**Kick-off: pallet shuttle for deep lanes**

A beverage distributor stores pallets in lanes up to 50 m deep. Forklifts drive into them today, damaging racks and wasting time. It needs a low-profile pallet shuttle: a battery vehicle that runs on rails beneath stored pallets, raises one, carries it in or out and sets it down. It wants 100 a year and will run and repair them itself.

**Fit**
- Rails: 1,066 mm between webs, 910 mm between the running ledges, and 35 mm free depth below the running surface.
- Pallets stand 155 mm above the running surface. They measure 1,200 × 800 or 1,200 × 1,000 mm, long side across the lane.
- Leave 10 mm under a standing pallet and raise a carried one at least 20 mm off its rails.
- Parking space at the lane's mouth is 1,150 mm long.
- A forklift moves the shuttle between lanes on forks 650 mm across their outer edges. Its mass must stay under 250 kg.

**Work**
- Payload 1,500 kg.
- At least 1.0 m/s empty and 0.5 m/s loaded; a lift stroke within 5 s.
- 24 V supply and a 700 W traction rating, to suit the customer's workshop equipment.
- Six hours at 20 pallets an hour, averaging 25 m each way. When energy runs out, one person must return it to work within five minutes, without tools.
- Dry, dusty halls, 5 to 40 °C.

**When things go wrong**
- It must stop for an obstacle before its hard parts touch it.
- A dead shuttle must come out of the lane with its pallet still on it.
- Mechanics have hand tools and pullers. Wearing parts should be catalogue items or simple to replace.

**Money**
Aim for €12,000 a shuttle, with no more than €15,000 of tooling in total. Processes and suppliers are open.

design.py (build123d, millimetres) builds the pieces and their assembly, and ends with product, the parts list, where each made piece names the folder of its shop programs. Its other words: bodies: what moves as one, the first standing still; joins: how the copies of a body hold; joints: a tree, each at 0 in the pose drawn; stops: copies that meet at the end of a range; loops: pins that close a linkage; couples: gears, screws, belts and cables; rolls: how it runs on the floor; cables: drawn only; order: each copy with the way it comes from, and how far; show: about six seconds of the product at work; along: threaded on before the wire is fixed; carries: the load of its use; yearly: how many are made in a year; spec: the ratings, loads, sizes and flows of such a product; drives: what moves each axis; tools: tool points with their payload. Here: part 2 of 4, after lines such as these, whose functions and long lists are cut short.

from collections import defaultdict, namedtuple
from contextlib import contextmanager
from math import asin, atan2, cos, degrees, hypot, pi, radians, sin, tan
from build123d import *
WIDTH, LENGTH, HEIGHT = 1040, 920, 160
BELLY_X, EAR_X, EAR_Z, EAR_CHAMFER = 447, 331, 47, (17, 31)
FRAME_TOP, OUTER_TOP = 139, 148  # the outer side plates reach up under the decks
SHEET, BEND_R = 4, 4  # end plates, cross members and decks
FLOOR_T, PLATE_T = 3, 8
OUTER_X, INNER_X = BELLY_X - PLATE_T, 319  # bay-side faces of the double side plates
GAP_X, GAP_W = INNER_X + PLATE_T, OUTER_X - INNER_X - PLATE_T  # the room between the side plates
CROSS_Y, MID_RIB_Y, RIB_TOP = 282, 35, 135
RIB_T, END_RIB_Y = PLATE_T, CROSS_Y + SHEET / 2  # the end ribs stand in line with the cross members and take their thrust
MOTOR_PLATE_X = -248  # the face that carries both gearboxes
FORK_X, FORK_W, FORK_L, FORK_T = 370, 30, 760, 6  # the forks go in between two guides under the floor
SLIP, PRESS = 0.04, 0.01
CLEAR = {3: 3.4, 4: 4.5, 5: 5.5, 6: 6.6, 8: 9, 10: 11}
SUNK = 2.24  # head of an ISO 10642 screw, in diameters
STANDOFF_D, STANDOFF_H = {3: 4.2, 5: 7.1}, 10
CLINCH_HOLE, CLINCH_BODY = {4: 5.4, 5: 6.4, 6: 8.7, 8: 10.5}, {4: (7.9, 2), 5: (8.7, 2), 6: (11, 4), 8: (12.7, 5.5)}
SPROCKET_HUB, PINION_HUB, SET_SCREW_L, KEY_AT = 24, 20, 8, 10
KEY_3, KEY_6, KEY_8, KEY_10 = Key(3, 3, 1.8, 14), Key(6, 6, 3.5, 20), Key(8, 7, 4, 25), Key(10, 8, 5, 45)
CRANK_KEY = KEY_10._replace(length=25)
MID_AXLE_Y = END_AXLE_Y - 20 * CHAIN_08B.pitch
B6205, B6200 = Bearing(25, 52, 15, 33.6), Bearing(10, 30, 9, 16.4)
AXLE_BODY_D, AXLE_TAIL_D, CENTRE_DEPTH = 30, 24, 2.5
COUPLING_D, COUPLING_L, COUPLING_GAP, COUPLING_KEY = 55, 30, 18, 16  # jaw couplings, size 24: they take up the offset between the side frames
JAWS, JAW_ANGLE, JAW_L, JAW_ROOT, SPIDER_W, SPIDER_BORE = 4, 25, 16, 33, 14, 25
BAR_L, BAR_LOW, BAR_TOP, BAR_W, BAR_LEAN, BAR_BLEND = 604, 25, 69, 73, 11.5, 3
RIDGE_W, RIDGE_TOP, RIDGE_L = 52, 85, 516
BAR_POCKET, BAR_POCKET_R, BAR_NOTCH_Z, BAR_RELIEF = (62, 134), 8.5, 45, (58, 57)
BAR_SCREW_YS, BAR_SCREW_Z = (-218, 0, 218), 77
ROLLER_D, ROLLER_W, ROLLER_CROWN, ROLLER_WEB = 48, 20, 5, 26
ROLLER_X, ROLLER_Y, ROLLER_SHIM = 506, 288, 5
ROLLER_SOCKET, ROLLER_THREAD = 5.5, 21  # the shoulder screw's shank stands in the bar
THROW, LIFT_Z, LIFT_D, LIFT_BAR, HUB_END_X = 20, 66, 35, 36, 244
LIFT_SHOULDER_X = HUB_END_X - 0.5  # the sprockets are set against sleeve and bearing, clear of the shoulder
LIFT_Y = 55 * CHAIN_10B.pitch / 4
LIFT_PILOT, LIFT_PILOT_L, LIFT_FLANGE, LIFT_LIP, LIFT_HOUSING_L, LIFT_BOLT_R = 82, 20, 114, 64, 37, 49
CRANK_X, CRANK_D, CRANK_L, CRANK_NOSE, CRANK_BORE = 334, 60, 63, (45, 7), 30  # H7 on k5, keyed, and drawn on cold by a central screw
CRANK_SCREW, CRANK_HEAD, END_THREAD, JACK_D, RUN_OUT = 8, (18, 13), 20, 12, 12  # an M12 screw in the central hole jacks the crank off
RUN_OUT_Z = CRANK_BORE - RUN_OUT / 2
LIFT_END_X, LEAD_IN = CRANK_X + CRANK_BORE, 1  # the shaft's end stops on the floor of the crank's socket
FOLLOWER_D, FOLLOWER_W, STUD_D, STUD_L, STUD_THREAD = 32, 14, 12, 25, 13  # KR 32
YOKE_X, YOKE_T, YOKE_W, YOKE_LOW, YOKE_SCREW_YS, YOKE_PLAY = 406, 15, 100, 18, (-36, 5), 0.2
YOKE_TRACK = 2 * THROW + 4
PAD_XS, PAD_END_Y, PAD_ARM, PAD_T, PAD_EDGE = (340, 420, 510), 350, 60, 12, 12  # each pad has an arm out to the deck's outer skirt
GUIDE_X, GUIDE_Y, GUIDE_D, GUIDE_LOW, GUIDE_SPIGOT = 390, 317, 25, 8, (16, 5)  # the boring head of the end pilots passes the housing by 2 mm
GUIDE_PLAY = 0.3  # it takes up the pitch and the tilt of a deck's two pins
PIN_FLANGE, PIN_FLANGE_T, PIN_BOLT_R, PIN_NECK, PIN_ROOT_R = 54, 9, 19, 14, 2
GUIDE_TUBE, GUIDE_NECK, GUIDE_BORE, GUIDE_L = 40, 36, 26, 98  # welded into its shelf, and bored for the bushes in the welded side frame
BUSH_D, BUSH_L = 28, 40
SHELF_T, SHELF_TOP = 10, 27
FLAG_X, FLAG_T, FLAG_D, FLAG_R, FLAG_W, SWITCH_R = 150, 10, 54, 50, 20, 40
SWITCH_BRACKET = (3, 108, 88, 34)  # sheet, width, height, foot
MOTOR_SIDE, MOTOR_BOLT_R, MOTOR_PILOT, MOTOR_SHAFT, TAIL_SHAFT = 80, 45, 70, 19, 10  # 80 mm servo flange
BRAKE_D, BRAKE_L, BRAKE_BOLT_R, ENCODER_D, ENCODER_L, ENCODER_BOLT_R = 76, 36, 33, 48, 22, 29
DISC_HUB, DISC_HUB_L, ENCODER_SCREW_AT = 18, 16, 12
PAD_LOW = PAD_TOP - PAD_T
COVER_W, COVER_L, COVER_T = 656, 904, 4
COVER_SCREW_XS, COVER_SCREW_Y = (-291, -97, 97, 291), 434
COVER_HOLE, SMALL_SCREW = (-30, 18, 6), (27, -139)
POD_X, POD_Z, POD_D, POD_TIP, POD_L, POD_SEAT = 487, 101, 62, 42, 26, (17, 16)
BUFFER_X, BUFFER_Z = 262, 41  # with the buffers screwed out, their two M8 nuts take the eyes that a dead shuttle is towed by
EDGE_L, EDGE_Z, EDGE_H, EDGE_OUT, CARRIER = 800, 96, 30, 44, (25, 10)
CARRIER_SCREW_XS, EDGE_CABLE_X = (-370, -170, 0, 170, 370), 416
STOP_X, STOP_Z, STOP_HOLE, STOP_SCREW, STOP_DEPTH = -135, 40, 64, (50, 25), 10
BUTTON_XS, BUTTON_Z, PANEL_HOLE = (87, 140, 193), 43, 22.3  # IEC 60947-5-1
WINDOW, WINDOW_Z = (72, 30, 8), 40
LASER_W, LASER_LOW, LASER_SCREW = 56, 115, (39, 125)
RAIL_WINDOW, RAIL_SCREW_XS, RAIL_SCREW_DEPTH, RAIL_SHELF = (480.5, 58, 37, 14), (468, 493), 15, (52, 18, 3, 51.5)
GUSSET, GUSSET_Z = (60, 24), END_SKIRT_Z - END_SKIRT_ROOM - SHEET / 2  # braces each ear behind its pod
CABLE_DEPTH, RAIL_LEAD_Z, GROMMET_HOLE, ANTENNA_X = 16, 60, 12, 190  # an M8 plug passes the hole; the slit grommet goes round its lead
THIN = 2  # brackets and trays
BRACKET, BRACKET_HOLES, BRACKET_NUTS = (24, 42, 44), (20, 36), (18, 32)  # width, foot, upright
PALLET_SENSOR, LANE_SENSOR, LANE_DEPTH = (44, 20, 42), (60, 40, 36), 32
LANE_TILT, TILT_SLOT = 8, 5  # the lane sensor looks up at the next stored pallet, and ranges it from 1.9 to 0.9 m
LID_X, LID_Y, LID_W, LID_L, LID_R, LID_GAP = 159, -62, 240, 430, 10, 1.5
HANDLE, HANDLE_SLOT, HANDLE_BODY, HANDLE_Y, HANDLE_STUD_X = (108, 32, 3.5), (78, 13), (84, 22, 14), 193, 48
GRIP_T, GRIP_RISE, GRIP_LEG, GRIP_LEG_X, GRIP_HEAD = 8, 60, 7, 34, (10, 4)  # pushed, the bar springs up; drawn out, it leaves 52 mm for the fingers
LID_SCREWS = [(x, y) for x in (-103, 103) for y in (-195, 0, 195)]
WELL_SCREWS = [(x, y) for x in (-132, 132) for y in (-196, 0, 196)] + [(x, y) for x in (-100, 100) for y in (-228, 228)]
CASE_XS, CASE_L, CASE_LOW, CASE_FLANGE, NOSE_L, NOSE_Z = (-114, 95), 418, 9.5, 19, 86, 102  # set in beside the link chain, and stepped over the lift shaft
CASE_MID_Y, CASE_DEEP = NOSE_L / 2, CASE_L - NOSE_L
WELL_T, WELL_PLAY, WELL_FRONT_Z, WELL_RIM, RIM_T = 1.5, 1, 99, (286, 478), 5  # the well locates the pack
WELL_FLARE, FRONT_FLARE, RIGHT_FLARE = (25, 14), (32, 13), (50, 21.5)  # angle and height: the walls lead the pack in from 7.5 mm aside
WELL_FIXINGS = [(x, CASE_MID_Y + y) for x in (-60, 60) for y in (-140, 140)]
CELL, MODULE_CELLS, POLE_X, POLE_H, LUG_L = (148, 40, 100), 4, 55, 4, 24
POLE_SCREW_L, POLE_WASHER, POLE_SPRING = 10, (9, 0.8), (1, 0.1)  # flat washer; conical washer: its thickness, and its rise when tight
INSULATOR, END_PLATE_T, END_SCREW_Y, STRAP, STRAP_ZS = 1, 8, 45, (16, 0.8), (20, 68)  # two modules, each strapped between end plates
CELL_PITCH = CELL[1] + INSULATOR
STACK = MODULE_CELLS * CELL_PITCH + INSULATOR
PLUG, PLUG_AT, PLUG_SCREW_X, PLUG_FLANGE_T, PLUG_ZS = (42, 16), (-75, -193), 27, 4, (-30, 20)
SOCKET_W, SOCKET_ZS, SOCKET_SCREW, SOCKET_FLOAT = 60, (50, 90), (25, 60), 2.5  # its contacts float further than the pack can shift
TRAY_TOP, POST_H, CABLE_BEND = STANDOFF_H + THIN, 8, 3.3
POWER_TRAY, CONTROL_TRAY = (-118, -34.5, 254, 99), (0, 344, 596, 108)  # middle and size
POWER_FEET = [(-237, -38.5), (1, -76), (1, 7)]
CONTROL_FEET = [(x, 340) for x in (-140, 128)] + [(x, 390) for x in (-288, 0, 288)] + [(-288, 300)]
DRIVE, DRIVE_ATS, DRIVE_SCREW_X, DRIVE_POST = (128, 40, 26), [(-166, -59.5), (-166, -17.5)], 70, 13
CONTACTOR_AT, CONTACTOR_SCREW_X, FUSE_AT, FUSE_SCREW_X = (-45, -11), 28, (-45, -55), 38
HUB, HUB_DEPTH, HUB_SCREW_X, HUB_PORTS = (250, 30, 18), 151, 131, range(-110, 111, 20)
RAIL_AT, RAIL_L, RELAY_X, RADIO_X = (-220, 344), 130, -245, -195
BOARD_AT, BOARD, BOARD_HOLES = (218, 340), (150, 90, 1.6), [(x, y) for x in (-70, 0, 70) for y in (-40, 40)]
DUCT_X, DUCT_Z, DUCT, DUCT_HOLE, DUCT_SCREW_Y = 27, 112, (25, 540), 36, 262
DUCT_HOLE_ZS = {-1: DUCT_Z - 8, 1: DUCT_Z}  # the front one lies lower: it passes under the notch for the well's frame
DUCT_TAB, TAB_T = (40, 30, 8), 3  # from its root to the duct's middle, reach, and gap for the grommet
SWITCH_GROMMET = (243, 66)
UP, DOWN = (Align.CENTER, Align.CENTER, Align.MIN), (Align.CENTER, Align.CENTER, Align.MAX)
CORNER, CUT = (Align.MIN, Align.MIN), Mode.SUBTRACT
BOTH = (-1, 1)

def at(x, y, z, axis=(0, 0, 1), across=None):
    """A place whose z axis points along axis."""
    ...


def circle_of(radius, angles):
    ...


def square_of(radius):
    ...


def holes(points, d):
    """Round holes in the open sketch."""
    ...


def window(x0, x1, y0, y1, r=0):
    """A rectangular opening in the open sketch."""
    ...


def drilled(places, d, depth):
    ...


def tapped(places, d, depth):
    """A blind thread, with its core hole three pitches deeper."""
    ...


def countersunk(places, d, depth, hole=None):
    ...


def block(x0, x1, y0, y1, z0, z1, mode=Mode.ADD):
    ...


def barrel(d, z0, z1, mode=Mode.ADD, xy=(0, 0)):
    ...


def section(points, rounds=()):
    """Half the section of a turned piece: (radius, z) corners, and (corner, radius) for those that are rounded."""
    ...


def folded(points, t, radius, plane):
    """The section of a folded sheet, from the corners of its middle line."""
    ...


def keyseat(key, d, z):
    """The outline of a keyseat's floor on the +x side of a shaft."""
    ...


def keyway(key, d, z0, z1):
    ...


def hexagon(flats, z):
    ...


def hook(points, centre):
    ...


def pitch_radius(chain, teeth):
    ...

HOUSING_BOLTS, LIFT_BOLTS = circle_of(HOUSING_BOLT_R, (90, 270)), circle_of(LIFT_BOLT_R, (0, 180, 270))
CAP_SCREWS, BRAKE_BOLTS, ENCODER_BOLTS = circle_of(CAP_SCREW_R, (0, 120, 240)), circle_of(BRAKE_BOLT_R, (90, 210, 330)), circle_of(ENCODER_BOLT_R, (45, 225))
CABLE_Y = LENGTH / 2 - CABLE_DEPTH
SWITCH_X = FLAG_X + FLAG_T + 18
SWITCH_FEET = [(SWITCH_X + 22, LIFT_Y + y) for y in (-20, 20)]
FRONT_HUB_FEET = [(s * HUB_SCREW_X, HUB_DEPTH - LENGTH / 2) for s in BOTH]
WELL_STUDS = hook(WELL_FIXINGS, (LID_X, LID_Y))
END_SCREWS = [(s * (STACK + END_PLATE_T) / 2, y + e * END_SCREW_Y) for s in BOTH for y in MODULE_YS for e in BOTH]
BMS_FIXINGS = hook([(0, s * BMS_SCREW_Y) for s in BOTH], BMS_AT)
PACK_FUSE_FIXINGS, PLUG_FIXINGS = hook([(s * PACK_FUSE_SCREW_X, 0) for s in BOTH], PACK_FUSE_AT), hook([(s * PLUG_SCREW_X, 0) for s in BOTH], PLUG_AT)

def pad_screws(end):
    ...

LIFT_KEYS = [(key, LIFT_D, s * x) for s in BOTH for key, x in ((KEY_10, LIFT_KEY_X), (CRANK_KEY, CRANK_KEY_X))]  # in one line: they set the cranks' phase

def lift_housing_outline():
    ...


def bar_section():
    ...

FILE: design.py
def make_side_bar():
    """x = 0 is the face on the side plate. The outer face leans in, to lead the shuttle in between the rails."""
    depth, length = BAR_POCKET
    with BuildPart() as part:
        with BuildSketch(Plane.XZ):
            Polygon(*bar_section(), align=None)
        extrude(amount=BAR_L / 2, both=True)
        fillet(part.faces().sort_by(Axis.X)[-1].edges(), BAR_BLEND)
        with BuildSketch():
            with Locations((0, -MID_AXLE_Y), (0, MID_AXLE_Y)):
                RectangleRounded(2 * depth, length, BAR_POCKET_R)
        extrude(amount=RIDGE_TOP, mode=CUT)
        for s in BOTH:
            block(0, BAR_W, s * (MID_AXLE_Y - length / 2), s * (MID_AXLE_Y + length / 2), 0, BAR_NOTCH_Z, CUT)
            block(0, BAR_W, s * RIDGE_L / 2, s * BAR_L, BAR_TOP, RIDGE_TOP, CUT)
        block(0, BAR_RELIEF[0], -MID_AXLE_Y, MID_AXLE_Y, 0, BAR_RELIEF[1], CUT)
        drilled([at(RIDGE_W, y, BAR_SCREW_Z, (1, 0, 0)) for y in BAR_SCREW_YS], CLEAR[8], RIDGE_W)
        rollers = [(ROLLER_X - BELLY_X, s * ROLLER_Y, BAR_TOP) for s in BOTH]
        drilled(rollers, B6200.bore, ROLLER_SOCKET)
        tapped(rollers, 8, ROLLER_THREAD)
    return part.part


def make_guide_roller():
    r, seat_r, web_r, w = ROLLER_D / 2, (B6200.outside - 2 * SLIP) / 2, ROLLER_WEB / 2, B6200.width
    with BuildPart() as part:
        outline = [(seat_r + 0.5, 0), (r, 0), (r, ROLLER_W), (seat_r + 0.5, ROLLER_W), (seat_r, ROLLER_W - 0.5), (seat_r, ROLLER_W - w), (web_r, ROLLER_W - w), (web_r, w), (seat_r, w), (seat_r, 0.5)]
        revolve(section(outline, [((r, z), ROLLER_CROWN) for z in (0, ROLLER_W)]), Axis.Z)
    return part.part


# ================================================================ lift
def make_lift_shaft():
    with BuildPart() as part:
        Cylinder((LIFT_D + PRESS) / 2, 2 * LIFT_END_X)
        chamfer(part.edges().filter_by(GeomType.CIRCLE), LEAD_IN)
        Cylinder(LIFT_BAR / 2, 2 * LIFT_SHOULDER_X)
        for key, d, x in LIFT_KEYS:
            extrude(keyseat(key, d, x), amount=key.h, mode=CUT)
        tapped([at(0, 0, s * LIFT_END_X, (0, 0, s)) for s in BOTH], CRANK_SCREW, END_THREAD)
    return part.part


def make_lift_housing():
    with BuildPart() as part:
        revolve(section(lift_housing_outline()), Axis.Z)
        drilled([(x, y, LIFT_HOUSING_L) for x, y in LIFT_BOLTS], 8, LIFT_HOUSING_L)
    return part.part


def crank_outline():
    bore_r, r, (nose, nose_l), (head, head_l) = LIFT_D / 2, CRANK_D / 2, CRANK_NOSE, CRANK_HEAD
    return [(bore_r + 0.8, 0), (nose / 2, 0), (r - 1, nose_l), (r, nose_l + 1), (r, CRANK_L - 0.5), (r - 0.5, CRANK_L), (head / 2, CRANK_L), (head / 2, CRANK_L - head_l),
            (JACK_D / 2, CRANK_L - head_l), (JACK_D / 2, CRANK_BORE), (bore_r, CRANK_BORE), (bore_r, 0.8)]


def make_crank():
    """The keyway lies opposite the follower, and runs out into a cross hole. The shank of the KR 32's stud bears in a seat of 12 H7, ahead of its thread."""
    with BuildPart() as part:
        revolve(section(crank_outline()), Axis.Z)
        drilled([at(CRANK_D / 2, 0, RUN_OUT_Z, (1, 0, 0))], RUN_OUT, CRANK_D / 2)
        keyway(CRANK_KEY, LIFT_D, 0, RUN_OUT_Z)
        tapped([(-THROW, 0, CRANK_L)], STUD_D, STUD_L + 1)
    return part.part


def make_yoke():
    """The origin lies on the lift shaft's axis with the deck down."""
    top, low, half = PAD_LOW - LIFT_Z, YOKE_LOW - LIFT_Z, YOKE_W / 2
    with BuildPart() as part:
        with BuildSketch() as plate:
            Polygon((-half, low), (half, low), (half, top), (-half, top), align=None)
            fillet(plate.vertices().group_by(Axis.Y)[0], 20)
            with Locations((0, -THROW - YOKE_PLAY / 2)):
                SlotCenterToCenter(YOKE_TRACK, FOLLOWER_D + YOKE_PLAY, mode=CUT)
        extrude(amount=YOKE_T)
        tapped([at(y, top, YOKE_T / 2, (0, 1, 0)) for y in YOKE_SCREW_YS], 8, 16)
    return part.part


def make_lift_pad(end):
    """The origin lies over the yoke, on the underside."""
    screws, guide = hook(pad_screws(end), (-YOKE_X, -end * LIFT_Y)), (GUIDE_X - YOKE_X, end * (GUIDE_Y - LIFT_Y))
    inside, outside, tip = [x - YOKE_X for x in PAD_XS]
    near, far, arm = -max(YOKE_W / 2, PAD_EDGE + max(-end * y for _, y in screws)), PAD_END_Y - LIFT_Y, PAD_ARM / 2
    corners = [(inside, near), (outside, near), (outside, -arm), (tip, -arm), (tip, arm), (outside, arm), (outside, far), (inside, far)]
    with BuildPart() as part:
        with BuildSketch() as plate:
            Polygon(*[(x, end * y) for x, y in corners[::end]], align=None)
            fillet(plate.vertices(), 8)
            holes(screws, 6)
            holes([guide], GUIDE_SPIGOT[0])
        extrude(amount=PAD_T)
        countersunk([(x, y, PAD_T) for x, y in [(0, y) for y in YOKE_SCREW_YS] + hook(square_of(PIN_BOLT_R), guide)], 8, PAD_T)
    return part.part


def make_short_lift_pad():
    return make_lift_pad(-1)


def make_long_lift_pad():
    return make_lift_pad(1)


def pin_outline():
    r, neck_r, flange_r, spigot_r, spigot, length = (GUIDE_D - GUIDE_PLAY) / 2, GUIDE_D / 2, PIN_FLANGE / 2, (GUIDE_SPIGOT[0] - SLIP) / 2, GUIDE_SPIGOT[1], PAD_LOW - GUIDE_LOW
    return [(0, -length), (r - 1, -length), (r, 2 - length), (r, -PIN_NECK), (neck_r, -PIN_NECK), (neck_r, -PIN_FLANGE_T), (flange_r, -PIN_FLANGE_T), (flange_r, 0),
            (spigot_r, 0), (spigot_r, spigot - 0.5), (spigot_r - 0.5, spigot), (0, spigot)]


def make_guide_pin():
    with BuildPart() as part:
        revolve(section(pin_outline(), [((GUIDE_D / 2, -PIN_FLANGE_T), PIN_ROOT_R)]), Axis.Z)
        with Locations(at(0, 0, GUIDE_LOW - PAD_LOW, (0, 0, -1))):
            Cone(0, CENTRE_DEPTH * tan(radians(30)), CENTRE_DEPTH, align=DOWN, mode=CUT)
        drilled([(x, y, 0) for x, y in square_of(PIN_BOLT_R)], 8, PIN_FLANGE_T)
    return part.part


def guide_outline():
    """z = 0 is the shoulder on the shelf."""
    r, neck_r, hole_r, bore_r, floor = GUIDE_TUBE / 2, GUIDE_NECK / 2, GUIDE_BORE / 2, BUSH_D / 2, GUIDE_L - 2 * BUSH_L
    return [(hole_r, -SHELF_T), (neck_r - 1, -SHELF_T), (neck_r, 1 - SHELF_T), (neck_r, 0), (r, 0), (r, GUIDE_L - 1), (r - 1, GUIDE_L),
            (bore_r + 0.8, GUIDE_L), (bore_r, GUIDE_L - 0.8), (bore_r, floor), (hole_r, floor)]


def make_guide_housing():
    with BuildPart() as part:
        revolve(section(guide_outline()), Axis.Z)
    return part.part


def make_lift_flag():
    with BuildPart() as part:
        with BuildSketch() as plate:
            Circle(FLAG_D / 2)
            Rectangle(FLAG_R, FLAG_W, align=(Align.MIN, Align.CENTER))
            fillet(plate.vertices().group_by(Axis.X)[-1], 3)
            holes([(0, 0)], LIFT_BAR + 0.3)
        extrude(amount=FLAG_T)
        drilled([at(-FLAG_D / 2, 0, FLAG_T / 2, (-1, 0, 0))], 6, FLAG_D / 2)
    return part.part


def angle_section(t, foot, upright):
    return folded([(foot, t / 2), (t / 2, t / 2), (t / 2, upright)], t, t, Plane.XZ)


def make_switch_bracket():
    t, width, height, foot = SWITCH_BRACKET
    with BuildPart() as part:
        extrude(angle_section(t, foot, height), amount=width / 2, both=True)
        with BuildSketch(Plane.YZ):
            with Locations((0, LIFT_Z - FLOOR_T + height / 2)):
                SlotCenterToCenter(height, LIFT_BAR + 6, rotation=90)
            with Locations(*[(s * SWITCH_R, LIFT_Z - FLOOR_T) for s in BOTH]):
                Circle(6.25)
        extrude(amount=t, mode=CUT)
        drilled([(x - SWITCH_X, y - LIFT_Y, t) for x, y in SWITCH_FEET], CLEAR[4], t)
    return part.part


# ================================================================ brackets and trays
def make_sensor_bracket():
    width, foot, upright = BRACKET
    with BuildPart() as part:
        extrude(angle_section(THIN, foot, upright), amount=width / 2, both=True)
        drilled([(x, 0, THIN) for x in BRACKET_NUTS], CLINCH_HOLE[4], THIN)
        with BuildSketch(Plane.YZ):
            with Locations((0, BRACKET_HOLES[0])):
                Circle(CLEAR[4] / 2)
            with Locations((0, BRACKET_HOLES[1])):
                SlotCenterToCenter(TILT_SLOT, CLEAR[4])
        extrude(amount=THIN, mode=CUT)
    return part.part


def make_stop_bracket():
    """A hat that holds the stop button back behind the panel. z = 0 lies on the panel, the button's axis is z."""
    inner, outer, web = STOP_HOLE / 2 + 3, STOP_SCREW[0] + 9, STOP_DEPTH + THIN / 2
    side = [(outer, THIN / 2), (inner, THIN / 2), (inner, web)]
    with BuildPart() as part:
        extrude(folded(side + [(-x, z) for x, z in reversed(side)], THIN, THIN, Plane.XZ), amount=STOP_HOLE / 2 + 2, both=True)
        drilled([(0, 0, STOP_DEPTH + THIN)], PANEL_HOLE, THIN)
        drilled([(s * STOP_SCREW[0], STOP_Z - STOP_SCREW[1], THIN) for s in BOTH], CLINCH_HOLE[5], THIN)
    return part.part


POWER_FIXINGS = [(x + s * reach, y) for (x, y), reach in [(xy, DRIVE_SCREW_X) for xy in DRIVE_ATS] + [(CONTACTOR_AT, CONTACTOR_SCREW_X), (FUSE_AT, FUSE_SCREW_X)] for s in BOTH]
RAIL_FIXINGS = hook([(-55, 0), (55, 0)], RAIL_AT)
HUB_FIXINGS = [(s * HUB_SCREW_X, LENGTH / 2 - HUB_DEPTH) for s in BOTH]


def make_tray(tray, feet, nuts, standoffs=()):
    local = lambda points: hook(points, (-tray[0], -tray[1]))
    with BuildPart() as part:
        with BuildSketch():
            RectangleRounded(*tray[2:], 4)
            holes(local(feet), CLEAR[5])
            holes(local(nuts), CLINCH_HOLE[4])
            if standoffs:
                holes(local(standoffs), STANDOFF_D[3])
        extrude(amount=THIN)
    return part.part


def make_power_tray():
    return make_tray(POWER_TRAY, POWER_FEET, POWER_FIXINGS)


def make_control_tray():
    return make_tray(CONTROL_TRAY, CONTROL_FEET, RAIL_FIXINGS + HUB_FIXINGS, hook(BOARD_HOLES, BOARD_AT))


def make_controller_board():
    with BuildPart() as part:
        with BuildSketch():
            RectangleRounded(*BOARD[:2], 3)
            holes(BOARD_HOLES, 3.2)
        extrude(amount=BOARD[2])
    return part.part


# ================================================================ battery: origins lie under the middle of the lid
def make_battery_lid():
    with BuildPart() as part:
        with BuildSketch():
            RectangleRounded(LID_W, LID_L, LID_R)
            with Locations((0, -HANDLE_Y), (0, HANDLE_Y)):
                RectangleRounded(HANDLE_BODY[0] + 0.6, HANDLE_BODY[1] + 0.6, 4, mode=CUT)
            holes([(s * HANDLE_STUD_X, e * HANDLE_Y) for s in BOTH for e in BOTH], CLEAR[4])
        extrude(amount=COVER_T)
        countersunk([(x, y, COVER_T) for x, y in LID_SCREWS], 4, COVER_T)
    return part.part


def make_case_wrapper():
    front, riser, rear = THIN / 2 - CASE_L / 2, THIN / 2 + NOSE_L - CASE_L / 2, CASE_L / 2 - THIN / 2
    top, nose, low = FRAME_TOP - 2 * THIN, NOSE_Z + THIN / 2, CASE_LOW + THIN / 2
    with BuildPart() as part:
        strip = [(front, top), (front, nose), (riser, nose), (riser, low), (rear, low), (rear, top)]
        extrude(folded(strip, THIN, THIN, Plane.YZ.offset(CASE_XS[0] + THIN)), amount=CASE_XS[1] - CASE_XS[0] - 2 * THIN)
        with BuildSketch(Plane.XY.offset(NOSE_Z)):
            with Locations(PLUG_AT):
                RectangleRounded(PLUG[0] + 1, PLUG[1] + 1, 1)
        extrude(amount=THIN, mode=CUT)
        drilled([(s * GRIP_LEG_X, -HANDLE_Y, NOSE_Z + THIN) for s in BOTH], GRIP_HEAD[0] + 3, THIN)
        drilled([(x, y, NOSE_Z + THIN) for x, y in PLUG_FIXINGS + PACK_FUSE_FIXINGS], CLINCH_HOLE[4], THIN)
        drilled([(x, y, CASE_LOW + THIN) for x, y in BMS_FIXINGS], CLINCH_HOLE[4], THIN)
        drilled([(x, y, CASE_LOW + THIN) for x, y in END_SCREWS], CLEAR[4], THIN)
    return part.part


def make_case_side(side):
    """Both flanges point to the right, under the lid's screws."""
    x, top = CASE_XS[side > 0] - side * THIN / 2, FRAME_TOP - THIN / 2
    with BuildPart() as part:
        extrude(folded([(x, CASE_LOW), (x, top), (x + CASE_FLANGE, top)], THIN, THIN, Plane.XZ), amount=CASE_L / 2, both=True)
        block(-LID_W, LID_W, -CASE_L, NOSE_L - CASE_L / 2, 0, NOSE_Z, CUT)
        drilled([(x, y, FRAME_TOP) for x, y in LID_SCREWS if x * side > 0], CLINCH_HOLE[4], THIN)
        if side < 0:
            drilled([(x, y, FRAME_TOP) for x, y in BMS_FIXINGS], 7, THIN)  # for the key of the management unit's screws
    return part.part


def make_left_case_side():
    return make_case_side(-1)


def make_right_case_side():
    return make_case_side(1)


def make_module_end_plate():
    with BuildPart() as part:
        with BuildSketch():
            Rectangle(CELL[0], CELL[2] + INSULATOR, align=(Align.CENTER, Align.MIN))
        extrude(amount=END_PLATE_T)
        tapped([at(s * END_SCREW_Y, 0, END_PLATE_T / 2, (0, -1, 0)) for s in BOTH], 4, 12)
    return part.part


def make_busbar():
    with BuildPart() as part:
        with BuildSketch():
            RectangleRounded(20, CELL_PITCH + 20, 4)
            holes([(0, s * CELL_PITCH / 2) for s in BOTH], CLEAR[4])
        extrude(amount=THIN)
    return part.part


def well_wall(at_floor, top, flare):
    """The middle line of one wall, from the floor up to its flared lip."""
    lean, height = radians(flare[0]), flare[1]
    top -= FLOOR_T + WELL_T / 2 * sin(lean)
    return [(at_floor, WELL_T / 2), (at_floor, top - height), (at_floor + (1 if at_floor > 0 else -1) * height * tan(lean), top)]


def make_battery_well():
    """A folded box; its origin lies under the lid's centre line, halfway along its floor."""
    room, short, top = WELL_PLAY + WELL_T / 2, 1.5 * WELL_T + 1, FRAME_TOP - RIM_T
    left, right, y = CASE_XS[0] - room, CASE_XS[1] + room, CASE_DEEP / 2 + room
    with BuildPart() as part:
        extrude(folded(well_wall(left, top, WELL_FLARE)[::-1] + well_wall(right, top, RIGHT_FLARE), WELL_T, WELL_T, Plane.XZ), amount=y - short, both=True)
        extrude(folded(well_wall(-y, WELL_FRONT_Z, FRONT_FLARE)[::-1] + well_wall(y, top, WELL_FLARE), WELL_T, WELL_T, Plane.YZ.offset(left + short)), amount=right - left - 2 * short)
        drilled([(x, y - CASE_MID_Y, WELL_T) for x, y in WELL_FIXINGS], CLEAR[4], WELL_T)
    return part.part


def make_well_frame():
    with BuildPart() as part:
        with BuildSketch():
            RectangleRounded(*WELL_RIM, 12)
            RectangleRounded(LID_W + 2 * LID_GAP, LID_L + 2 * LID_GAP, LID_R + LID_GAP, mode=CUT)
            holes(WELL_SCREWS, 5)
            holes(hook([SMALL_SCREW], (-LID_X, -LID_Y)), 4)
        extrude(amount=RIM_T)
    return part.part


# ================================================================ standard parts
def make_cap_screw(d, length):  # ISO 4762
    head, key = {3: (5.5, 2.5), 4: (7, 3), 5: (8.5, 4), 6: (10, 5), 8: (13, 6)}[d]
    with BuildPart() as part:
        barrel(head, 0, d)
        barrel(d, -length, 0)
        extrude(hexagon(key, d), amount=-0.55 * d, mode=CUT)
    return part.part


def make_pole_screw():  # DIN 6900-5
    """z = 0 is the underside of the flat washer."""
    (washer, flat), (t, rise) = POLE_WASHER, POLE_SPRING
    head, screw = flat + rise + t, make_cap_screw(4, POLE_SCREW_L)
    with BuildPart() as part:
        barrel(washer, 0, flat)
        revolve(section([(washer / 2, flat), (washer / 2, flat + t), (3.5, head), (0, head), (0, flat + rise), (3, flat + rise), (washer / 2 - 0.5, flat)]), Axis.Z)
        with Locations((0, 0, head)):
            add(screw)
    return part.part


def make_countersunk_screw(d, length):  # ISO 10642
    with BuildPart() as part:
        revolve(section([(0, 0), (0, -length), (d / 2, -length), (d / 2, (1 - SUNK) * d / 2), (SUNK * d / 2, 0)]), Axis.Z)
        extrude(hexagon({4: 2.5, 5: 3, 6: 4, 8: 5}[d], 0), amount=-0.44 * d, mode=CUT)
    return part.part


def make_button_screw(d, length):  # ISO 7380
    head, key = {3: (5.7, 2), 4: (7.6, 2.5), 5: (9.5, 3), 8: (14, 5)}[d]
    with BuildPart() as part:
        with BuildSketch(Plane.XZ):
            with BuildLine():
                Polyline((0.2 * head, 0.55 * d), (0, 0.55 * d), (0, -length), (d / 2, -length), (d / 2, 0), (head / 2, 0), (head / 2, 0.08 * d))
                RadiusArc((head / 2, 0.08 * d), (0.2 * head, 0.55 * d), -0.5 * head)
            make_face()
        revolve(axis=Axis.Z)
        extrude(hexagon(key, 0.55 * d), amount=-0.33 * d, mode=CUT)
    return part.part


def make_set_screw(d, length):  # ISO 4026
    with BuildPart() as part:
        revolve(section([(0, 0), (0, -length), (0.4 * d, -length), (d / 2, 0.1 * d - length), (d / 2, 0)]), Axis.Z)
        extrude(hexagon(d / 2, 0), amount=-0.39 * d, mode=CUT)
    return part.part


def make_shoulder_screw():  # ISO 7379 10 x 30, M8
    with BuildPart() as part:
        barrel(16, 25, 32)
        barrel(B6200.bore - SLIP, -5, 25)
        barrel(8, -18, -5)
        extrude(hexagon(5, 32), amount=-4, mode=CUT)
    return part.part


def make_ring(bore, outside, width):
    """A bearing's ring, a bush, a shim or a standoff."""
    with BuildPart() as part:
        barrel(outside, 0, width)
        barrel(bore, 0, width, CUT)
    return part.part


def race(bearing, r):
    """The track of the balls, at radius r."""
    w = bearing.width
    return [(r, 0.3 * w), (r - w / 20, 0.4 * w), (r - w / 20, 0.6 * w), (r, 0.7 * w)]


def make_inner_ring(bearing):
    bore_r, r, w = bearing.bore / 2, bearing.split / 2, bearing.width
    with BuildPart() as part:
        revolve(section([(bore_r, 0), (r, 0), *race(bearing, r), (r, w), (bore_r, w)]), Axis.Z)
    return part.part


def make_outer_ring(bearing):
    """With its balls and seals, which lie back from the faces."""
    inside, rim, r, w = bearing.split / 2 + 0.03, bearing.outside / 2 - 0.15 * (bearing.outside - bearing.bore), bearing.outside / 2, bearing.width
    with BuildPart() as part:
        revolve(section([(inside, 0.3), (rim, 0.3), (rim, 0), (r, 0), (r, w), (rim, w), (rim, w - 0.3), (inside, w - 0.3), *reversed(race(bearing, inside))]), Axis.Z)
    return part.part


def make_circlip(bore, outside, t, lug_r):
    with BuildPart() as part:
        with BuildSketch():
            Circle(outside / 2)
            Circle(bore / 2, mode=CUT)
            with Locations(*circle_of(lug_r, (170, 190) if bore > 30 else (163, 197))):
                Circle(2.4)
                Circle(1, mode=CUT)
            window(-outside, 0, -1.5, 1.5)
        extrude(amount=t)
    return part.part


def make_key(key):
    with BuildPart() as part:
        with BuildSketch():
            SlotOverall(key.length, key.w)
        extrude(amount=key.h)
    return part.part


def make_clinch_nut(d):
    body, height = CLINCH_BODY[d]
    with BuildPart() as part:
        barrel(body, 0, height)
        barrel(CLINCH_HOLE[d], -0.9, 0)
        barrel(d, -1, height, CUT)
    return part.part


def make_stud(d, length):
    """Its head is pressed flush into the sheet."""
    with BuildPart() as part:
        barrel(d, 0, length)
    return part.part


def make_lock_nut():  # ISO 10511 M4
    with BuildPart() as part:
        extrude(hexagon(7, 0), amount=3.2)
        barrel(6.6, 0, 5)
        barrel(4, 0, 5, CUT)
    return part.part


def make_foot():
    with BuildPart() as part:
        Cone(8.4, 10, 5, align=DOWN)
    return part.part


def make_grommet(bore, hole, wall):
    r, lip, barb = hole / 2, hole / 2 + 1.5, hole / 2 + 0.7
    with BuildPart() as part:
        revolve(section([(bore / 2, -1), (lip, -1), (lip, 0), (r, 0), (r, wall), (barb, wall), (r - 0.5, wall + 1.5), (bore / 2, wall + 1.5)]), Axis.Z)
        block(0, hole, -0.1, 0.1, -2, wall + 2, CUT)
    return part.part


def make_nut(flats, d, t):
    with BuildPart() as part:
        extrude(hexagon(flats, 0), amount=t)
        barrel(d, 0, t, CUT)
    return part.part


# ================================================================ bought drive parts
def make_roller_chain(loop):
    chain, rollers = loop.chain, [Vector(roller.real, roller.imag) for roller in loop.rollers]
    with BuildPart() as part:
        for row, s, layer in [(row, s, layer) for row in chain.rows for s in BOTH for layer in (0, 1)]:
            with BuildSketch(Plane.XY.offset(row + s * (chain.inside / 2 + layer * chain.plate))):
                for a, b in list(zip(rollers, rollers[1:] + rollers[:1]))[layer::2]:
                    with Locations(((a + b) / 2)):
                        SlotCenterToCenter((b - a).length, chain.height - layer, rotation=degrees(atan2((b - a).Y, (b - a).X)))
            extrude(amount=s * chain.plate)
        with Locations(*[(*tuple(roller)[:2], row) for roller in rollers for row in chain.rows]):
            Cylinder(chain.roller / 2, chain.inside)
        with Locations(*rollers):
            Cylinder(chain.pin / 2, chain.width)
    return part.part

def make_sprocket(chain, teeth, bore, hub_d, hub_l, key, screw_at, turn):
    """The keyway and the set screw lie toward +x, and a gap at the angle turn; the hub points to +z."""
    r, seat_r = pitch_radius(chain, teeth), chain.roller / 2 + 0.15
    tip = r + 0.3 * chain.pitch
    with BuildPart() as part:
        with BuildSketch(*[Plane.XY.offset(row - chain.tooth / 2) for row in chain.rows]):
            Circle(tip)
            with PolarLocations(r, teeth, turn):
                Circle(seat_r, mode=CUT)
                Polygon((-seat_r * sin(radians(30)), -seat_r * cos(radians(30))), (8, -seat_r * cos(radians(30)) - (8 + seat_r / 2) * tan(radians(30))),
                        (8, seat_r * cos(radians(30)) + (8 + seat_r / 2) * tan(radians(30))), (-seat_r * sin(radians(30)), seat_r * cos(radians(30))), align=None, mode=CUT)
        extrude(amount=chain.tooth)
        barrel(hub_d, chain.rows[0], hub_l)
        barrel(bore + 0.03, -hub_l, hub_l, CUT)
        keyway(key, bore, -hub_l, hub_l)
        drilled([at(hub_d / 2, 0, screw_at, (1, 0, 0))], 6, hub_d / 2)
    return part.part


def make_tensioner(size):
    """A polyethylene ring on a tapped steel core."""
    with BuildPart() as part:
        barrel(size.d, 0, size.length)
        barrel(8, 0, 14, CUT)
    return part.part


def sectors(count, middle, angle, z):
    """Equal sectors of a coupling, outside the spider's ring."""
    with BuildSketch(Plane.XY.offset(z)) as sketch:
        with PolarLocations(0, count, middle):
            Polygon((0, 0), *circle_of(COUPLING_D, (-angle / 2, angle / 2)), align=None)
        Circle(COUPLING_D / 2, mode=Mode.INTERSECT)
        Circle(JAW_ROOT / 2, mode=CUT)
    return sketch.sketch


COUPLING_SCREW = at(COUPLING_D / 2, 0, -COUPLING_KEY, (1, 0, 0))


def make_coupling_hub():
    """z = 0 lies at the shaft's end, under the jaws; the keyway and the set screw lie toward +x."""
    jaws = sectors(JAWS, 90 / JAWS, JAW_ANGLE, 0)
    with BuildPart() as part:
        barrel(COUPLING_D, -COUPLING_L, 0)
        extrude(jaws, amount=JAW_L)
        barrel(AXLE_TAIL_D + 0.03, -COUPLING_L, 0, CUT)
        keyway(KEY_8, AXLE_TAIL_D, -COUPLING_L, 0)
        drilled([COUPLING_SCREW], 6, COUPLING_D / 2)
    return part.part


def make_coupling_spider():
    lobes = sectors(2 * JAWS, 0, 180 / JAWS - JAW_ANGLE, (COUPLING_GAP - SPIDER_W) / 2)
    with BuildPart() as part:
        barrel(JAW_ROOT, 0, COUPLING_GAP)
        extrude(lobes, amount=SPIDER_W)
        barrel(SPIDER_BORE, 0, COUPLING_GAP, CUT)
    return part.part


def make_cam_stud():
    with BuildPart() as part:
        barrel(STUD_D, -STUD_L, 0)
        barrel(22, 0, 0.9)
        barrel(18, 0, FOLLOWER_W + 1.1)
        barrel(22, FOLLOWER_W + 1.1, FOLLOWER_W + 2)
        extrude(hexagon(6, FOLLOWER_W + 2), amount=-6, mode=CUT)
    return part.part


def servo_flange():
    with BuildSketch() as sketch:
        Rectangle(MOTOR_SIDE, MOTOR_SIDE)
        Circle(50, mode=Mode.INTERSECT)
    return sketch.sketch


def make_gearbox(unit):
    """z = 0 is the mounting face; the shaft points to -z."""
    flange = servo_flange()
    with BuildPart() as part:
        with BuildSketch():
            RectangleRounded(unit.flange, unit.flange, 6)
            holes(square_of(unit.bolt_r), CLEAR[8])
        extrude(amount=unit.flange_t)
        barrel(unit.pilot - SLIP, -5, 0)
        barrel(unit.body - 1, 0, unit.length - 25)
        extrude(Pos(0, 0, unit.length) * flange, amount=-25)
        barrel(unit.shaft + 0.06, -5, 30, CUT)
        barrel(unit.body - 16, 30, unit.length - 45, CUT)
        barrel(12.06, 30, unit.length, CUT)
        barrel(36, unit.length - 40, unit.length, CUT)
        barrel(MOTOR_PILOT, unit.length - 4, unit.length, CUT)
        drilled([(x, y, unit.length) for x, y in square_of(MOTOR_BOLT_R)], 5, 12)
    return part.part


def make_gearbox_output(unit):
    """Planet carrier, shaft and key."""
    with BuildPart() as part:
        barrel(unit.shaft, -unit.shaft_l, 31)
        barrel(unit.body - 20, 30.1, unit.length - 46)
        barrel(14, 36, unit.length, CUT)
        extrude(keyseat(unit.key, unit.shaft, -unit.key_at), amount=unit.key.h)
    return part.part


def make_gearbox_input(unit):
    """Sun pinion and keyed hub."""
    with BuildPart() as part:
        barrel(12, 37, unit.length - 39)
        barrel(32, unit.length - 39.9, unit.length - 8)
        barrel(MOTOR_SHAFT + SLIP / 2, unit.length - 35.1, unit.length, CUT)
        keyway(KEY_6, MOTOR_SHAFT, unit.length - 35.1, unit.length)
    return part.part


def make_motor(unit):
    """Case and stator. z = 0 is the flange's face."""
    flange = servo_flange()
    with BuildPart() as part:
        extrude(flange, amount=unit.motor)
        with BuildSketch(Plane.XY.offset(8)):
            with GridLocations(MOTOR_SIDE, MOTOR_SIDE, 2, 2):
                RectangleRounded(28, 28, 5)
        extrude(amount=unit.motor, mode=CUT)
        barrel(MOTOR_PILOT - SLIP, -3, 0)
        block(MOTOR_SIDE / 2, MOTOR_SIDE / 2 + 18, -12, 12, 12, 36)
        barrel(unit.rotor + 1, 20, 22 + unit.stack, CUT)
        barrel(MOTOR_SHAFT + 0.06, -3, 20, CUT)
        barrel(TAIL_SHAFT + 0.06, 20, unit.motor, CUT)
        drilled([(x, y, 8) for x, y in square_of(MOTOR_BOLT_R)], CLEAR[5], 8)
        drilled([(x, y, unit.motor) for x, y in BRAKE_BOLTS], 4, 12)
    return part.part


def make_rotor(unit):
    with BuildPart() as part:
        barrel(MOTOR_SHAFT, -35, 21)
        barrel(unit.rotor, 20.1, 21.9 + unit.stack)
        barrel(TAIL_SHAFT, 21, unit.motor + BRAKE_L + 14)
        extrude(keyseat(KEY_6, MOTOR_SHAFT, -22), amount=KEY_6.h)
        extrude(keyseat(KEY_3, TAIL_SHAFT, unit.motor + 9), amount=KEY_3.h)
    return part.part


def make_brake():
    with BuildPart() as part:
        barrel(BRAKE_D, 0, BRAKE_L)
        block(BRAKE_D / 2 - 2, BRAKE_D / 2 + 12, -7, 7, 8, 28)
        barrel(56, 4, 10, CUT)
        barrel(22, 0, BRAKE_L, CUT)
        drilled([(x, y, BRAKE_L) for x, y in BRAKE_BOLTS], CLEAR[4], BRAKE_L)
        drilled([(x, y, BRAKE_L) for x, y in ENCODER_BOLTS], 4, 9)
    return part.part


def make_brake_disc():
    with BuildPart() as part:
        barrel(DISC_HUB, 1, DISC_HUB_L)
        barrel(54, 4.2, 9.8)
        barrel(TAIL_SHAFT + SLIP / 2, 0, DISC_HUB_L, CUT)
        keyway(KEY_3, TAIL_SHAFT, 0, DISC_HUB_L)
    return part.part


def encoder_screw(radius):
    return at(-radius, 0, ENCODER_SCREW_AT, (-1, 0, 0))


def make_encoder_disc():
    with BuildPart() as part:
        barrel(DISC_HUB, 1, DISC_HUB_L)
        barrel(38, 7, 9)
        barrel(TAIL_SHAFT + SLIP / 2, 0, DISC_HUB_L, CUT)
        drilled([encoder_screw(DISC_HUB / 2)], 3, DISC_HUB / 2)
    return part.part


def make_encoder():
    with BuildPart() as part:
        with BuildSketch():
            SlotCenterToCenter(2 * ENCODER_BOLT_R, 9, rotation=45)
            holes(ENCODER_BOLTS, CLEAR[4])
        extrude(amount=THIN)
        barrel(ENCODER_D, 0, ENCODER_L)
        with Locations(at(ENCODER_D / 2 - 1, 0, ENCODER_L / 2, (1, 0, 0))):
            Cylinder(5, 7, align=UP)
        barrel(20, 0, 17, CUT)
        barrel(40, 6, 10, CUT)
        drilled([encoder_screw(ENCODER_D / 2)], CLEAR[3], ENCODER_D / 2)
    return part.part


# ================================================================ bought fittings of the end plates: in the sensors y is depth, as in the plate
def make_safety_edge():
    """Its section lies as the carrier's; the rubber neck is 0.6 wider than the rail's mouth."""
    w, h, neck = CARRIER[0] / 2, CARRIER[1], CARRIER[0] / 2 - 4.7
    with BuildPart() as part:
        with BuildSketch() as profile:
            Polygon((w, h), (EDGE_H / 2, h + 6), (EDGE_H / 2, EDGE_OUT), (-EDGE_H / 2, EDGE_OUT), (-EDGE_H / 2, h + 6), (-w, h), align=None)
            fillet(profile.vertices().group_by(Axis.Y)[-1], EDGE_H / 2 - 2)
            Polygon((neck, h), (-neck, h), (-neck, h - 2), (2 - w, h - 2), (2 - w, 5), (w - 2, 5), (w - 2, h - 2), (neck, h - 2), align=None)
        extrude(amount=EDGE_L / 2, both=True)
        with BuildSketch():
            with Locations((0, EDGE_OUT - EDGE_H / 2)):
                Circle(EDGE_H / 2 - 4)
        extrude(amount=EDGE_L / 2 - 4, both=True, mode=CUT)
    return part.part


def make_round_buffer():
    with BuildPart() as part:
        revolve(section([(0, -10), (4, -10), (4, 0), (25, 0), (25, 2), (22.5, 2), (22.5, 13), (0, 13)], [((22.5, 13), 1.5)]), Axis.Z)
    return part.part


def make_stop_button():
    """z = 0 is the face of the legend plate."""
    with BuildPart() as part:
        revolve(section([(0, -14), (11, -14), (11, 0), (14.5, 0), (14.5, 17), (20, 18), (20, 27), (0, 28)], [((20, 27), 3)]), Axis.Z)
    return part.part


def make_contact_block():
    with BuildPart() as part:
        barrel(30, -12, 0)
        block(-20, 20, -15, 15, -44, -12)
        barrel(22, -12, 0, CUT)
    return part.part


def make_push_button():
    with BuildPart() as part:
        revolve(section([(0, -32), (9, -32), (9, -18), (11, -18), (11, 0), (14, 0), (14, 1), (12.5, 2.5), (10.5, 2.5), (10.5, 1), (8, 1), (8, 2.2), (0, 2.2)]), Axis.Z)
    return part.part


def make_antenna():
    with BuildPart() as part:
        revolve(section([(0, -16), (6, -16), (6, 0), (23, 0), (22, 14), (0, 14)], [((22, 14), 4)]), Axis.Z)
    return part.part


def make_rescue_socket():
    with BuildPart() as part:
        revolve(section([(0, -16), (6, -16), (6, 0), (7.5, 0), (7.5, 3), (5, 3), (5, -8), (4, -8), (4, 2), (0, 2)]), Axis.Z)
    return part.part


def make_laser_sensor():
    half, top = LASER_W / 2, FRAME_TOP + COVER_T
    with BuildPart() as part:
        block(-half, half, -5, 6, LASER_LOW, top)
        fillet(part.edges().filter_by(Axis.Y), 3)
        block(-half + 1, half - 1, 6, 44, LASER_LOW + 1, FRAME_TOP - 2)
        block(-LASER_SCREW[0] - 7, LASER_SCREW[0] + 7, SHEET, SHEET + 10, LASER_SCREW[1] - 5.5, LASER_SCREW[1] + 5.5)
        block(-half + 4, half - 4, -5, -4, LASER_LOW + 3, top - 3, CUT)
        drilled([at(s * LASER_SCREW[0], SHEET, LASER_SCREW[1], (0, -1, 0)) for s in BOTH], 5, 10)
    return part.part


def make_laser_window():
    with BuildPart() as part:
        block(4 - LASER_W / 2, LASER_W / 2 - 4, -5, -4, LASER_LOW + 3, FRAME_TOP + COVER_T - 3)
    return part.part


def make_pallet_sensor():
    """As it lies on its bracket; it looks along -z."""
    w, d, h = PALLET_SENSOR
    with BuildPart() as part:
        block(-w, 0, -d / 2, d / 2, -3, h)
        drilled([at(x, 0, -3, (0, 0, -1)) for x in (-w / 2 - 9, -w / 2 + 9)], 13, 1)
        drilled([at(0, 0, z, (1, 0, 0)) for z in BRACKET_HOLES], 4, 9)
    return part.part


def make_lane_sensor():
    """As it lies on its bracket; it looks along -y."""
    w, d, h = LANE_SENSOR
    with BuildPart() as part:
        block(-w, 0, -d / 2, d / 2, 14, 14 + h)
        fillet(part.edges().filter_by(Axis.Y), 2)
        drilled([at(x, -d / 2, WINDOW_Z - FLOOR_T, (0, -1, 0)) for x in (-w / 2 - 13, -w / 2 + 13)], 18, 2)
        drilled([at(0, 0, z, (1, 0, 0)) for z in BRACKET_HOLES], 4, 9)
    return part.part


def make_rail_sensor():
    _, _, w, h = RAIL_WINDOW
    with BuildPart() as part:
        block(1 - w / 2, w / 2 - 1, 1, 21, 0, h - 1)
        drilled([at(x, 1, (h - 1) / 2, (0, -1, 0)) for x in (-7, 7)], 9, 0.6)
        drilled([(x - RAIL_WINDOW[0], RAIL_SCREW_DEPTH, h) for x in RAIL_SCREW_XS], CLEAR[3], h)
    return part.part


# ================================================================ bought electrics
def make_proximity_switch():
    with BuildPart() as part:
        barrel(12, -16, 24)
        barrel(9, 24, 32)
    return part.part


def make_unit(length, width, height, screw_x, posts, post_d=10):
    """A box on a foot with two screw holes, and its terminals or plugs on top."""
    with BuildPart() as part:
        Box(length, width, height, align=UP)
        fillet(part.edges().filter_by(Axis.Z), 2)
        Box(2 * screw_x + 10, min(width - 6, 24), THIN, align=UP)
        for x in posts:
            barrel(post_d, height, height + POST_H, xy=(x, 0))
        drilled([(s * screw_x, 0, THIN) for s in BOTH], CLEAR[4], THIN)
    return part.part


def make_mounting_rail():  # EN 60715, 35 x 7.5
    side = [(17.5, 7), (13, 7), (13, 0.5)]
    with BuildPart() as part:
        extrude(folded(side + [(-y, z) for y, z in reversed(side)], 1, 0.3, Plane.YZ), amount=RAIL_L / 2, both=True)
        drilled([(x - RAIL_AT[0], 0, 1) for x, _ in RAIL_FIXINGS], CLEAR[4], 1)
    return part.part


def make_rail_module(width):
    """A housing that clips on the rail, with a lower step at each end."""
    with BuildPart() as part:
        block(-width / 2, width / 2, -42, 42, 4, 58)
        block(-width / 2, width / 2, -22, 22, 58, 72)
        block(-width, width, -17.5, 17.5, 6.5, 7.5, CUT)
        block(-width, width, -16.9, 16.9, 0, 7, CUT)
    return part.part


def make_duct():
    side, length = DUCT
    with BuildPart() as part:
        Box(side, length, side)
        block(1.5 - side / 2, side / 2 - 1.5, -length, length, 1.5 - side / 2, side, CUT)
        with Locations(*[(-side / 2, 80 + 21 * k, side / 2) for k in range(-15, 9)]):
            Box(4, 12, 2 * side - 4, mode=CUT)
        drilled([(0, s * DUCT_SCREW_Y, 0) for s in BOTH], CLEAR[3], side)
    return part.part


def make_cell():
    with BuildPart() as part:
        Box(*CELL, align=UP)
        fillet(part.edges().filter_by(Axis.Z), 3)
        for s in BOTH:
            barrel(16, CELL[2], CELL[2] + POLE_H, xy=(s * POLE_X, 0))
        drilled([(s * POLE_X, 0, CELL[2] + POLE_H) for s in BOTH], 4, 8)
    return part.part


def make_cable_lug():
    with BuildPart() as part:
        with BuildSketch(Pos(4, 0)):
            SlotOverall(20, 12)
        extrude(amount=THIN)
        with Locations(at(11, 0, 4.5, (1, 0, 0))):
            Cylinder(4.2, LUG_L - 11, align=UP)
        barrel(CLEAR[4], 0, THIN, CUT)
    return part.part


def make_insulator(*size):
    with BuildPart() as part:
        Box(*size, align=UP)
    return part.part


def make_module_strap():
    (width, t), length = STRAP, STACK + 2 * END_PLATE_T
    with BuildPart() as part:
        with BuildSketch():
            RectangleRounded(length + 2 * t, CELL[0] + 2 * t, t)
            Rectangle(length, CELL[0], mode=CUT)
        extrude(amount=width)
    return part.part


def make_battery_plug():
    """z = 0 is the top of its flange, under the nose of the case."""
    with BuildPart() as part:
        block(-PLUG_SCREW_X - 6, PLUG_SCREW_X + 6, -10, 10, -PLUG_FLANGE_T, 0)
        block(-PLUG[0] / 2, PLUG[0] / 2, -PLUG[1] / 2, PLUG[1] / 2, *PLUG_ZS)
        chamfer(part.faces().sort_by(Axis.Z)[0].edges(), 2)
        drilled([(s * PLUG_SCREW_X, 0, 0) for s in BOTH], CLEAR[4], PLUG_FLANGE_T)
    return part.part


def make_battery_socket():
    """y = 0 is its face on the cross member. The floating contacts in its pocket are left out"""
    middle, (x, y) = CROSS_Y + LID_Y + PLUG_AT[1], [size / 2 + SOCKET_FLOAT for size in PLUG]
    with BuildPart() as part:
        block(-SOCKET_W / 2, SOCKET_W / 2, 0, middle + 14, *SOCKET_ZS)
        block(-x, x, middle - y, middle + y, NOSE_Z + PLUG_ZS[0] - 2, NOSE_Z, CUT)
        chamfer(part.faces().sort_by(Axis.Z)[-1].inner_wires()[0].edges(), 2)
        drilled([at(s * SOCKET_SCREW[0], 0, SOCKET_SCREW[1], (0, -1, 0)) for s in BOTH], 5, 9)
    return part.part


def make_handle():
    """The frame of a pop-up handle, with two studs; z = 0 lies on the lid."""
    (w, d, h), top = HANDLE_BODY, HANDLE[2]
    with BuildPart() as part:
        with BuildSketch():
            RectangleRounded(*HANDLE[:2], 2)
        extrude(amount=top)
        with BuildSketch():
            RectangleRounded(w, d, 4)
        extrude(amount=-h)
        with BuildSketch(Plane.XY.offset(top)):
            SlotOverall(*HANDLE_SLOT)
        extrude(amount=-GRIP_T, mode=CUT)
        drilled([(s * GRIP_LEG_X, 0, 0) for s in BOTH], GRIP_LEG + 0.1, h)
        for s in BOTH:
            barrel(4, -10, 0, xy=(s * HANDLE_STUD_X, 0))
    return part.part


def make_handle_bar():
    """It lies flush in the frame's slot; the heads of its legs carry the pack."""
    top, stop = HANDLE[2], -HANDLE_BODY[2] - GRIP_RISE
    with BuildPart() as part:
        with BuildSketch(Plane.XY.offset(top)):
            SlotOverall(*[size - 1 for size in HANDLE_SLOT])
        extrude(amount=-GRIP_T)
        fillet(part.edges().filter_by(Plane.XY), 1.5)
        for s in BOTH:
            barrel(GRIP_LEG, stop, top - GRIP_T / 2, xy=(s * GRIP_LEG_X, 0))
            barrel(GRIP_HEAD[0], stop - GRIP_HEAD[1], stop, xy=(s * GRIP_LEG_X, 0))
    return part.part


# ================================================================ where each copy lies, what holds it and how it goes in
PLACES, BODIES, JOINS, STEPS = defaultdict(list), defaultdict(list), [], [[]]
X, Y, Z = Vector(1, 0, 0), Vector(0, 1, 0), Vector(0, 0, 1)
DROP = 170 * Z
SIDES, ENDS = {1: "right", -1: "left"}, {-1: "front", 1: "rear"}


def copy(piece, place, body="chassis"):
    """One more copy of a piece; the shuttle stands on its fork guides."""
    PLACES[piece].append(Pos(0, 0, FORK_T) * place)
    BODIES[body].append(f"{piece}-{len(PLACES[piece])}")
    return BODIES[body][-1]


def numbers(vector):
    return [round(v, 3) for v in vector]


def point(x, y, z):
    return numbers((x, y, z + FORK_T))


def step(copies, *path, **words):
    """path leads from the copies' places outward."""
    if len(path) == 1:
        words.update({"from": numbers(path[0].normalized()), "travel": round(path[0].length)})
    elif path:
        words["path"] = [numbers(move) for move in path]
    STEPS[-1].append({"put": list(copies), **words})


def join(first, others, how):
    JOINS.extend([first, other, how] for other in others)


def put(piece, place, *path, body="chassis", **joins):
    name = copy(piece, place, body)
    step([name], *path)
    for how, others in joins.items():
        join(name, [others] if isinstance(others, str) else others, how)
    return name


def axis(place):
    return Plane(place).z_dir


def fasten(piece, places, body="chassis", travel=30, via=()):
    """Like fasteners that go in along their axes."""
    names = [copy(piece, place, body) for place in places]
    step(names, travel * axis(places[0]), *via)
    return names


def pattern(frame, points, z):
    return [frame * Pos(x, y, z) for x, y in points]


@contextmanager
def aside(name, *path, **words):
    """What is put together on the bench and goes in as one."""
    STEPS.append([])
    yield
    steps = STEPS.pop()
    STEPS[-1].append({"group": name, "steps": steps})
    step(["@" + name], *path, **words)


def half_turn(s):
    """The left side is the right one turned round, and the rear the front."""
    return Rot(0, 0, 90 - 90 * s)


def end_frame(end):
    return half_turn(-end) * Pos(0, -LENGTH / 2, 0)


def lengthwise(x, y=0, z=0):
    return at(x, y, z, X, Y)


def bearing(name, place, move, inner_body, outer_body):
    rings = copy(name + " inner ring", place, inner_body), copy(name + " outer ring", place, outer_body)
    step(rings, move)
    return rings


def clinch(d, places, sheet, body="chassis"):
    join(sheet, fasten(f"Clinch nut M{d}", places, body, 10), "press")


def shaft_key(key, d, x, y, z, body):
    return put(f"Key {key.w}x{key.h}x{key.length}", at(x, y, z + d / 2 - key.depth, Z, X), 10 * Z, body=body)


def set_screw(frame, size, body):
    fasten("Set screw M6x8", [frame * at(size.bore / 2 + size.key.h - size.key.depth + SET_SCREW_L, 0, size.screw_at, X)], body, 25)


GUIDES = {}


def weld_side_frame(s):
    """Both side plates with ribs, shelves and guide housings, 912 x 148 x 128. It is welded, and then all its seats are machined, before it goes into the chassis.
    The ribs take 4 mm fillets on both faces, carried round their upper ends."""
    with aside(f"{SIDES[s]} side frame", DROP):
        inner = put("Inner side plate", at(s * GAP_X, 0, 0, -s * X, -s * Y))
        ribs = [put("Rib", at(s * GAP_X, y + s * RIB_T / 2, 0, -s * Y, s * X), DROP, weld=inner) for y in (-END_RIB_Y, MID_RIB_Y, END_RIB_Y)]
        shelves = []
        for end in BOTH:
            with aside(f"{ENDS[end]} {SIDES[s]} guide shelf with housing", DROP):
                shelves.append(put("Guide shelf", half_turn(s) * Pos(GUIDE_X, s * end * GUIDE_Y, SHELF_TOP - SHELF_T), weld=[inner, ribs[1 + end]]))
                GUIDES[s, end] = put("Guide housing", Pos(s * GUIDE_X, end * GUIDE_Y, SHELF_TOP), 20 * Z, weld=shelves[-1])
        return inner, put("Outer side plate", at(s * OUTER_X, 0, 0, s * X, s * Y), 30 * s * X, weld=ribs + shelves)


def weld_chassis():
    """MIG fillets. Studs and clinch nuts are pressed in first. The jig holds both side frames by mandrels through their end pilots. The cross members carry the load,
    so their ends take 3 mm fillets on both faces over the whole height, dressed flush under the cover. Under each end rib the floor's seams to both side plates are unbroken, from 260 to 340 off the middle.
    Elsewhere the frames take only stitches, 25 long at a pitch of 150 and 30 mm or more from a seat, which bow them by under 0.1 mm.
    Jaw couplings and spherical bearings take up what is left between the two frames."""
    floor = put("Floor pan", Pos())
    for piece, points in (("Standoff M5", POWER_FEET + CONTROL_FEET), ("Stud M4x8", WELL_STUDS), ("Stud M4x12", SWITCH_FEET + FRONT_HUB_FEET)):
        join(floor, fasten(piece, pattern(Pos(), points, 0), travel=-15), "press")
    inner, plates = {}, {}
    for s in BOTH:
        put("Fork guide", Pos(s * FORK_X, 0, -FORK_T), -20 * Z, weld=floor)
        inner[s], plates[s] = weld_side_frame(s)
        join(floor, [inner[s], plates[s]], "weld")
    cross = [put(piece, at(0, end * (CROSS_Y + SHEET / 2) + SHEET / 2, 0, -Y, X), DROP, weld=[floor, *inner.values()]) for end, piece in ((-1, "Front cross member"), (1, "Rear cross member"))]
    put("Motor plate", lengthwise(MOTOR_PLATE_X - PLATE_T), DROP, weld=[floor, *cross])
    for end, member in zip(BOTH, cross):
        put("Duct tab", at(DUCT_X - DUCT_TAB[0], end * CROSS_Y, DUCT_Z - DUCT[0] / 2 - TAB_T * (end < 0), -end * Z, X), DROP, weld=member)
    for end in BOTH:
        frame, (_, _, t, top) = end_frame(end), RAIL_SHELF
        with aside(f"{ENDS[end]} plate with nuts", 60 * end * Y):
            panel = put(f"{ENDS[end].capitalize()} plate", frame, weld=[floor, *inner.values(), *plates.values()])
            clinch(8, [frame * at(s * x, SHEET, z, Y) for s in BOTH for x, z in ((POD_X, POD_Z), (BUFFER_X, BUFFER_Z))], panel)
            clinch(5, [frame * at(x, LENGTH / 2 - COVER_SCREW_Y, FRAME_TOP - SHEET, -Z) for x in COVER_SCREW_XS], panel)
        for s in BOTH:
            put("Sensor shelf", frame * at(s * BELLY_X, SHEET, top - t / 2 - s * t / 2, s * Z, s * X), -90 * s * end * X, weld=[panel, plates[-s * end]])
            put("Ear gusset", frame * at(s * BELLY_X, SHEET, GUSSET_Z - s * SHEET / 2, s * Z, s * X), -90 * s * end * X, weld=[panel, plates[-s * end]])


def grommet(piece, place, wall):
    put(piece, place, -12 * axis(place), snap=wall)


def fit_grommets():
    for k, s in enumerate(BOTH, 1):
        for end in BOTH:
            grommet("Side grommet", at(s * INNER_X, end * CABLE_Y, RAIL_LEAD_Z, s * X), f"Inner side plate-{k}")
            grommet("Side grommet", at(s * BELLY_X, end * CABLE_Y, RAIL_LEAD_Z, -s * X), f"Outer side plate-{k}")
        grommet("Side grommet", at(s * INNER_X, -s * CABLE_Y, EDGE_Z - 2, s * X), f"Inner side plate-{k}")
        grommet("Panel grommet", end_frame(s) * at(EDGE_CABLE_X, 0, EDGE_Z - 2, Y), f"{ENDS[s].capitalize()} plate-1")
        grommet("Duct grommet", at(DUCT_X, s * (CROSS_Y + SHEET), DUCT_HOLE_ZS[s], -s * Y), f"{ENDS[s].capitalize()} cross member-1")
    grommet("Duct grommet", at(SWITCH_GROMMET[0], CROSS_Y + SHEET, SWITCH_GROMMET[1], -Y), "Rear cross member-1")


def aimed(tilt):
    """A sensor on its bracket, turned up about its lower screw."""
    return Pos(0, 0, BRACKET_HOLES[0]) * Rot(-tilt, 0, 0) * Pos(0, 0, -BRACKET_HOLES[0])


def bracket_sensor(piece, frame, *path, tilt=0):
    with aside(f"{piece.lower()} {len(PLACES[piece]) + 1}", *path):
        clinch(4, pattern(frame, [(x, 0) for x in BRACKET_NUTS], THIN), put("Sensor bracket", frame))
        put(piece, frame * aimed(tilt), -20 * Plane(frame).x_dir)
        fasten("Cap screw M4x8", [frame * aimed(tilt) * at(THIN, 0, z, X) for z in BRACKET_HOLES], travel=15)
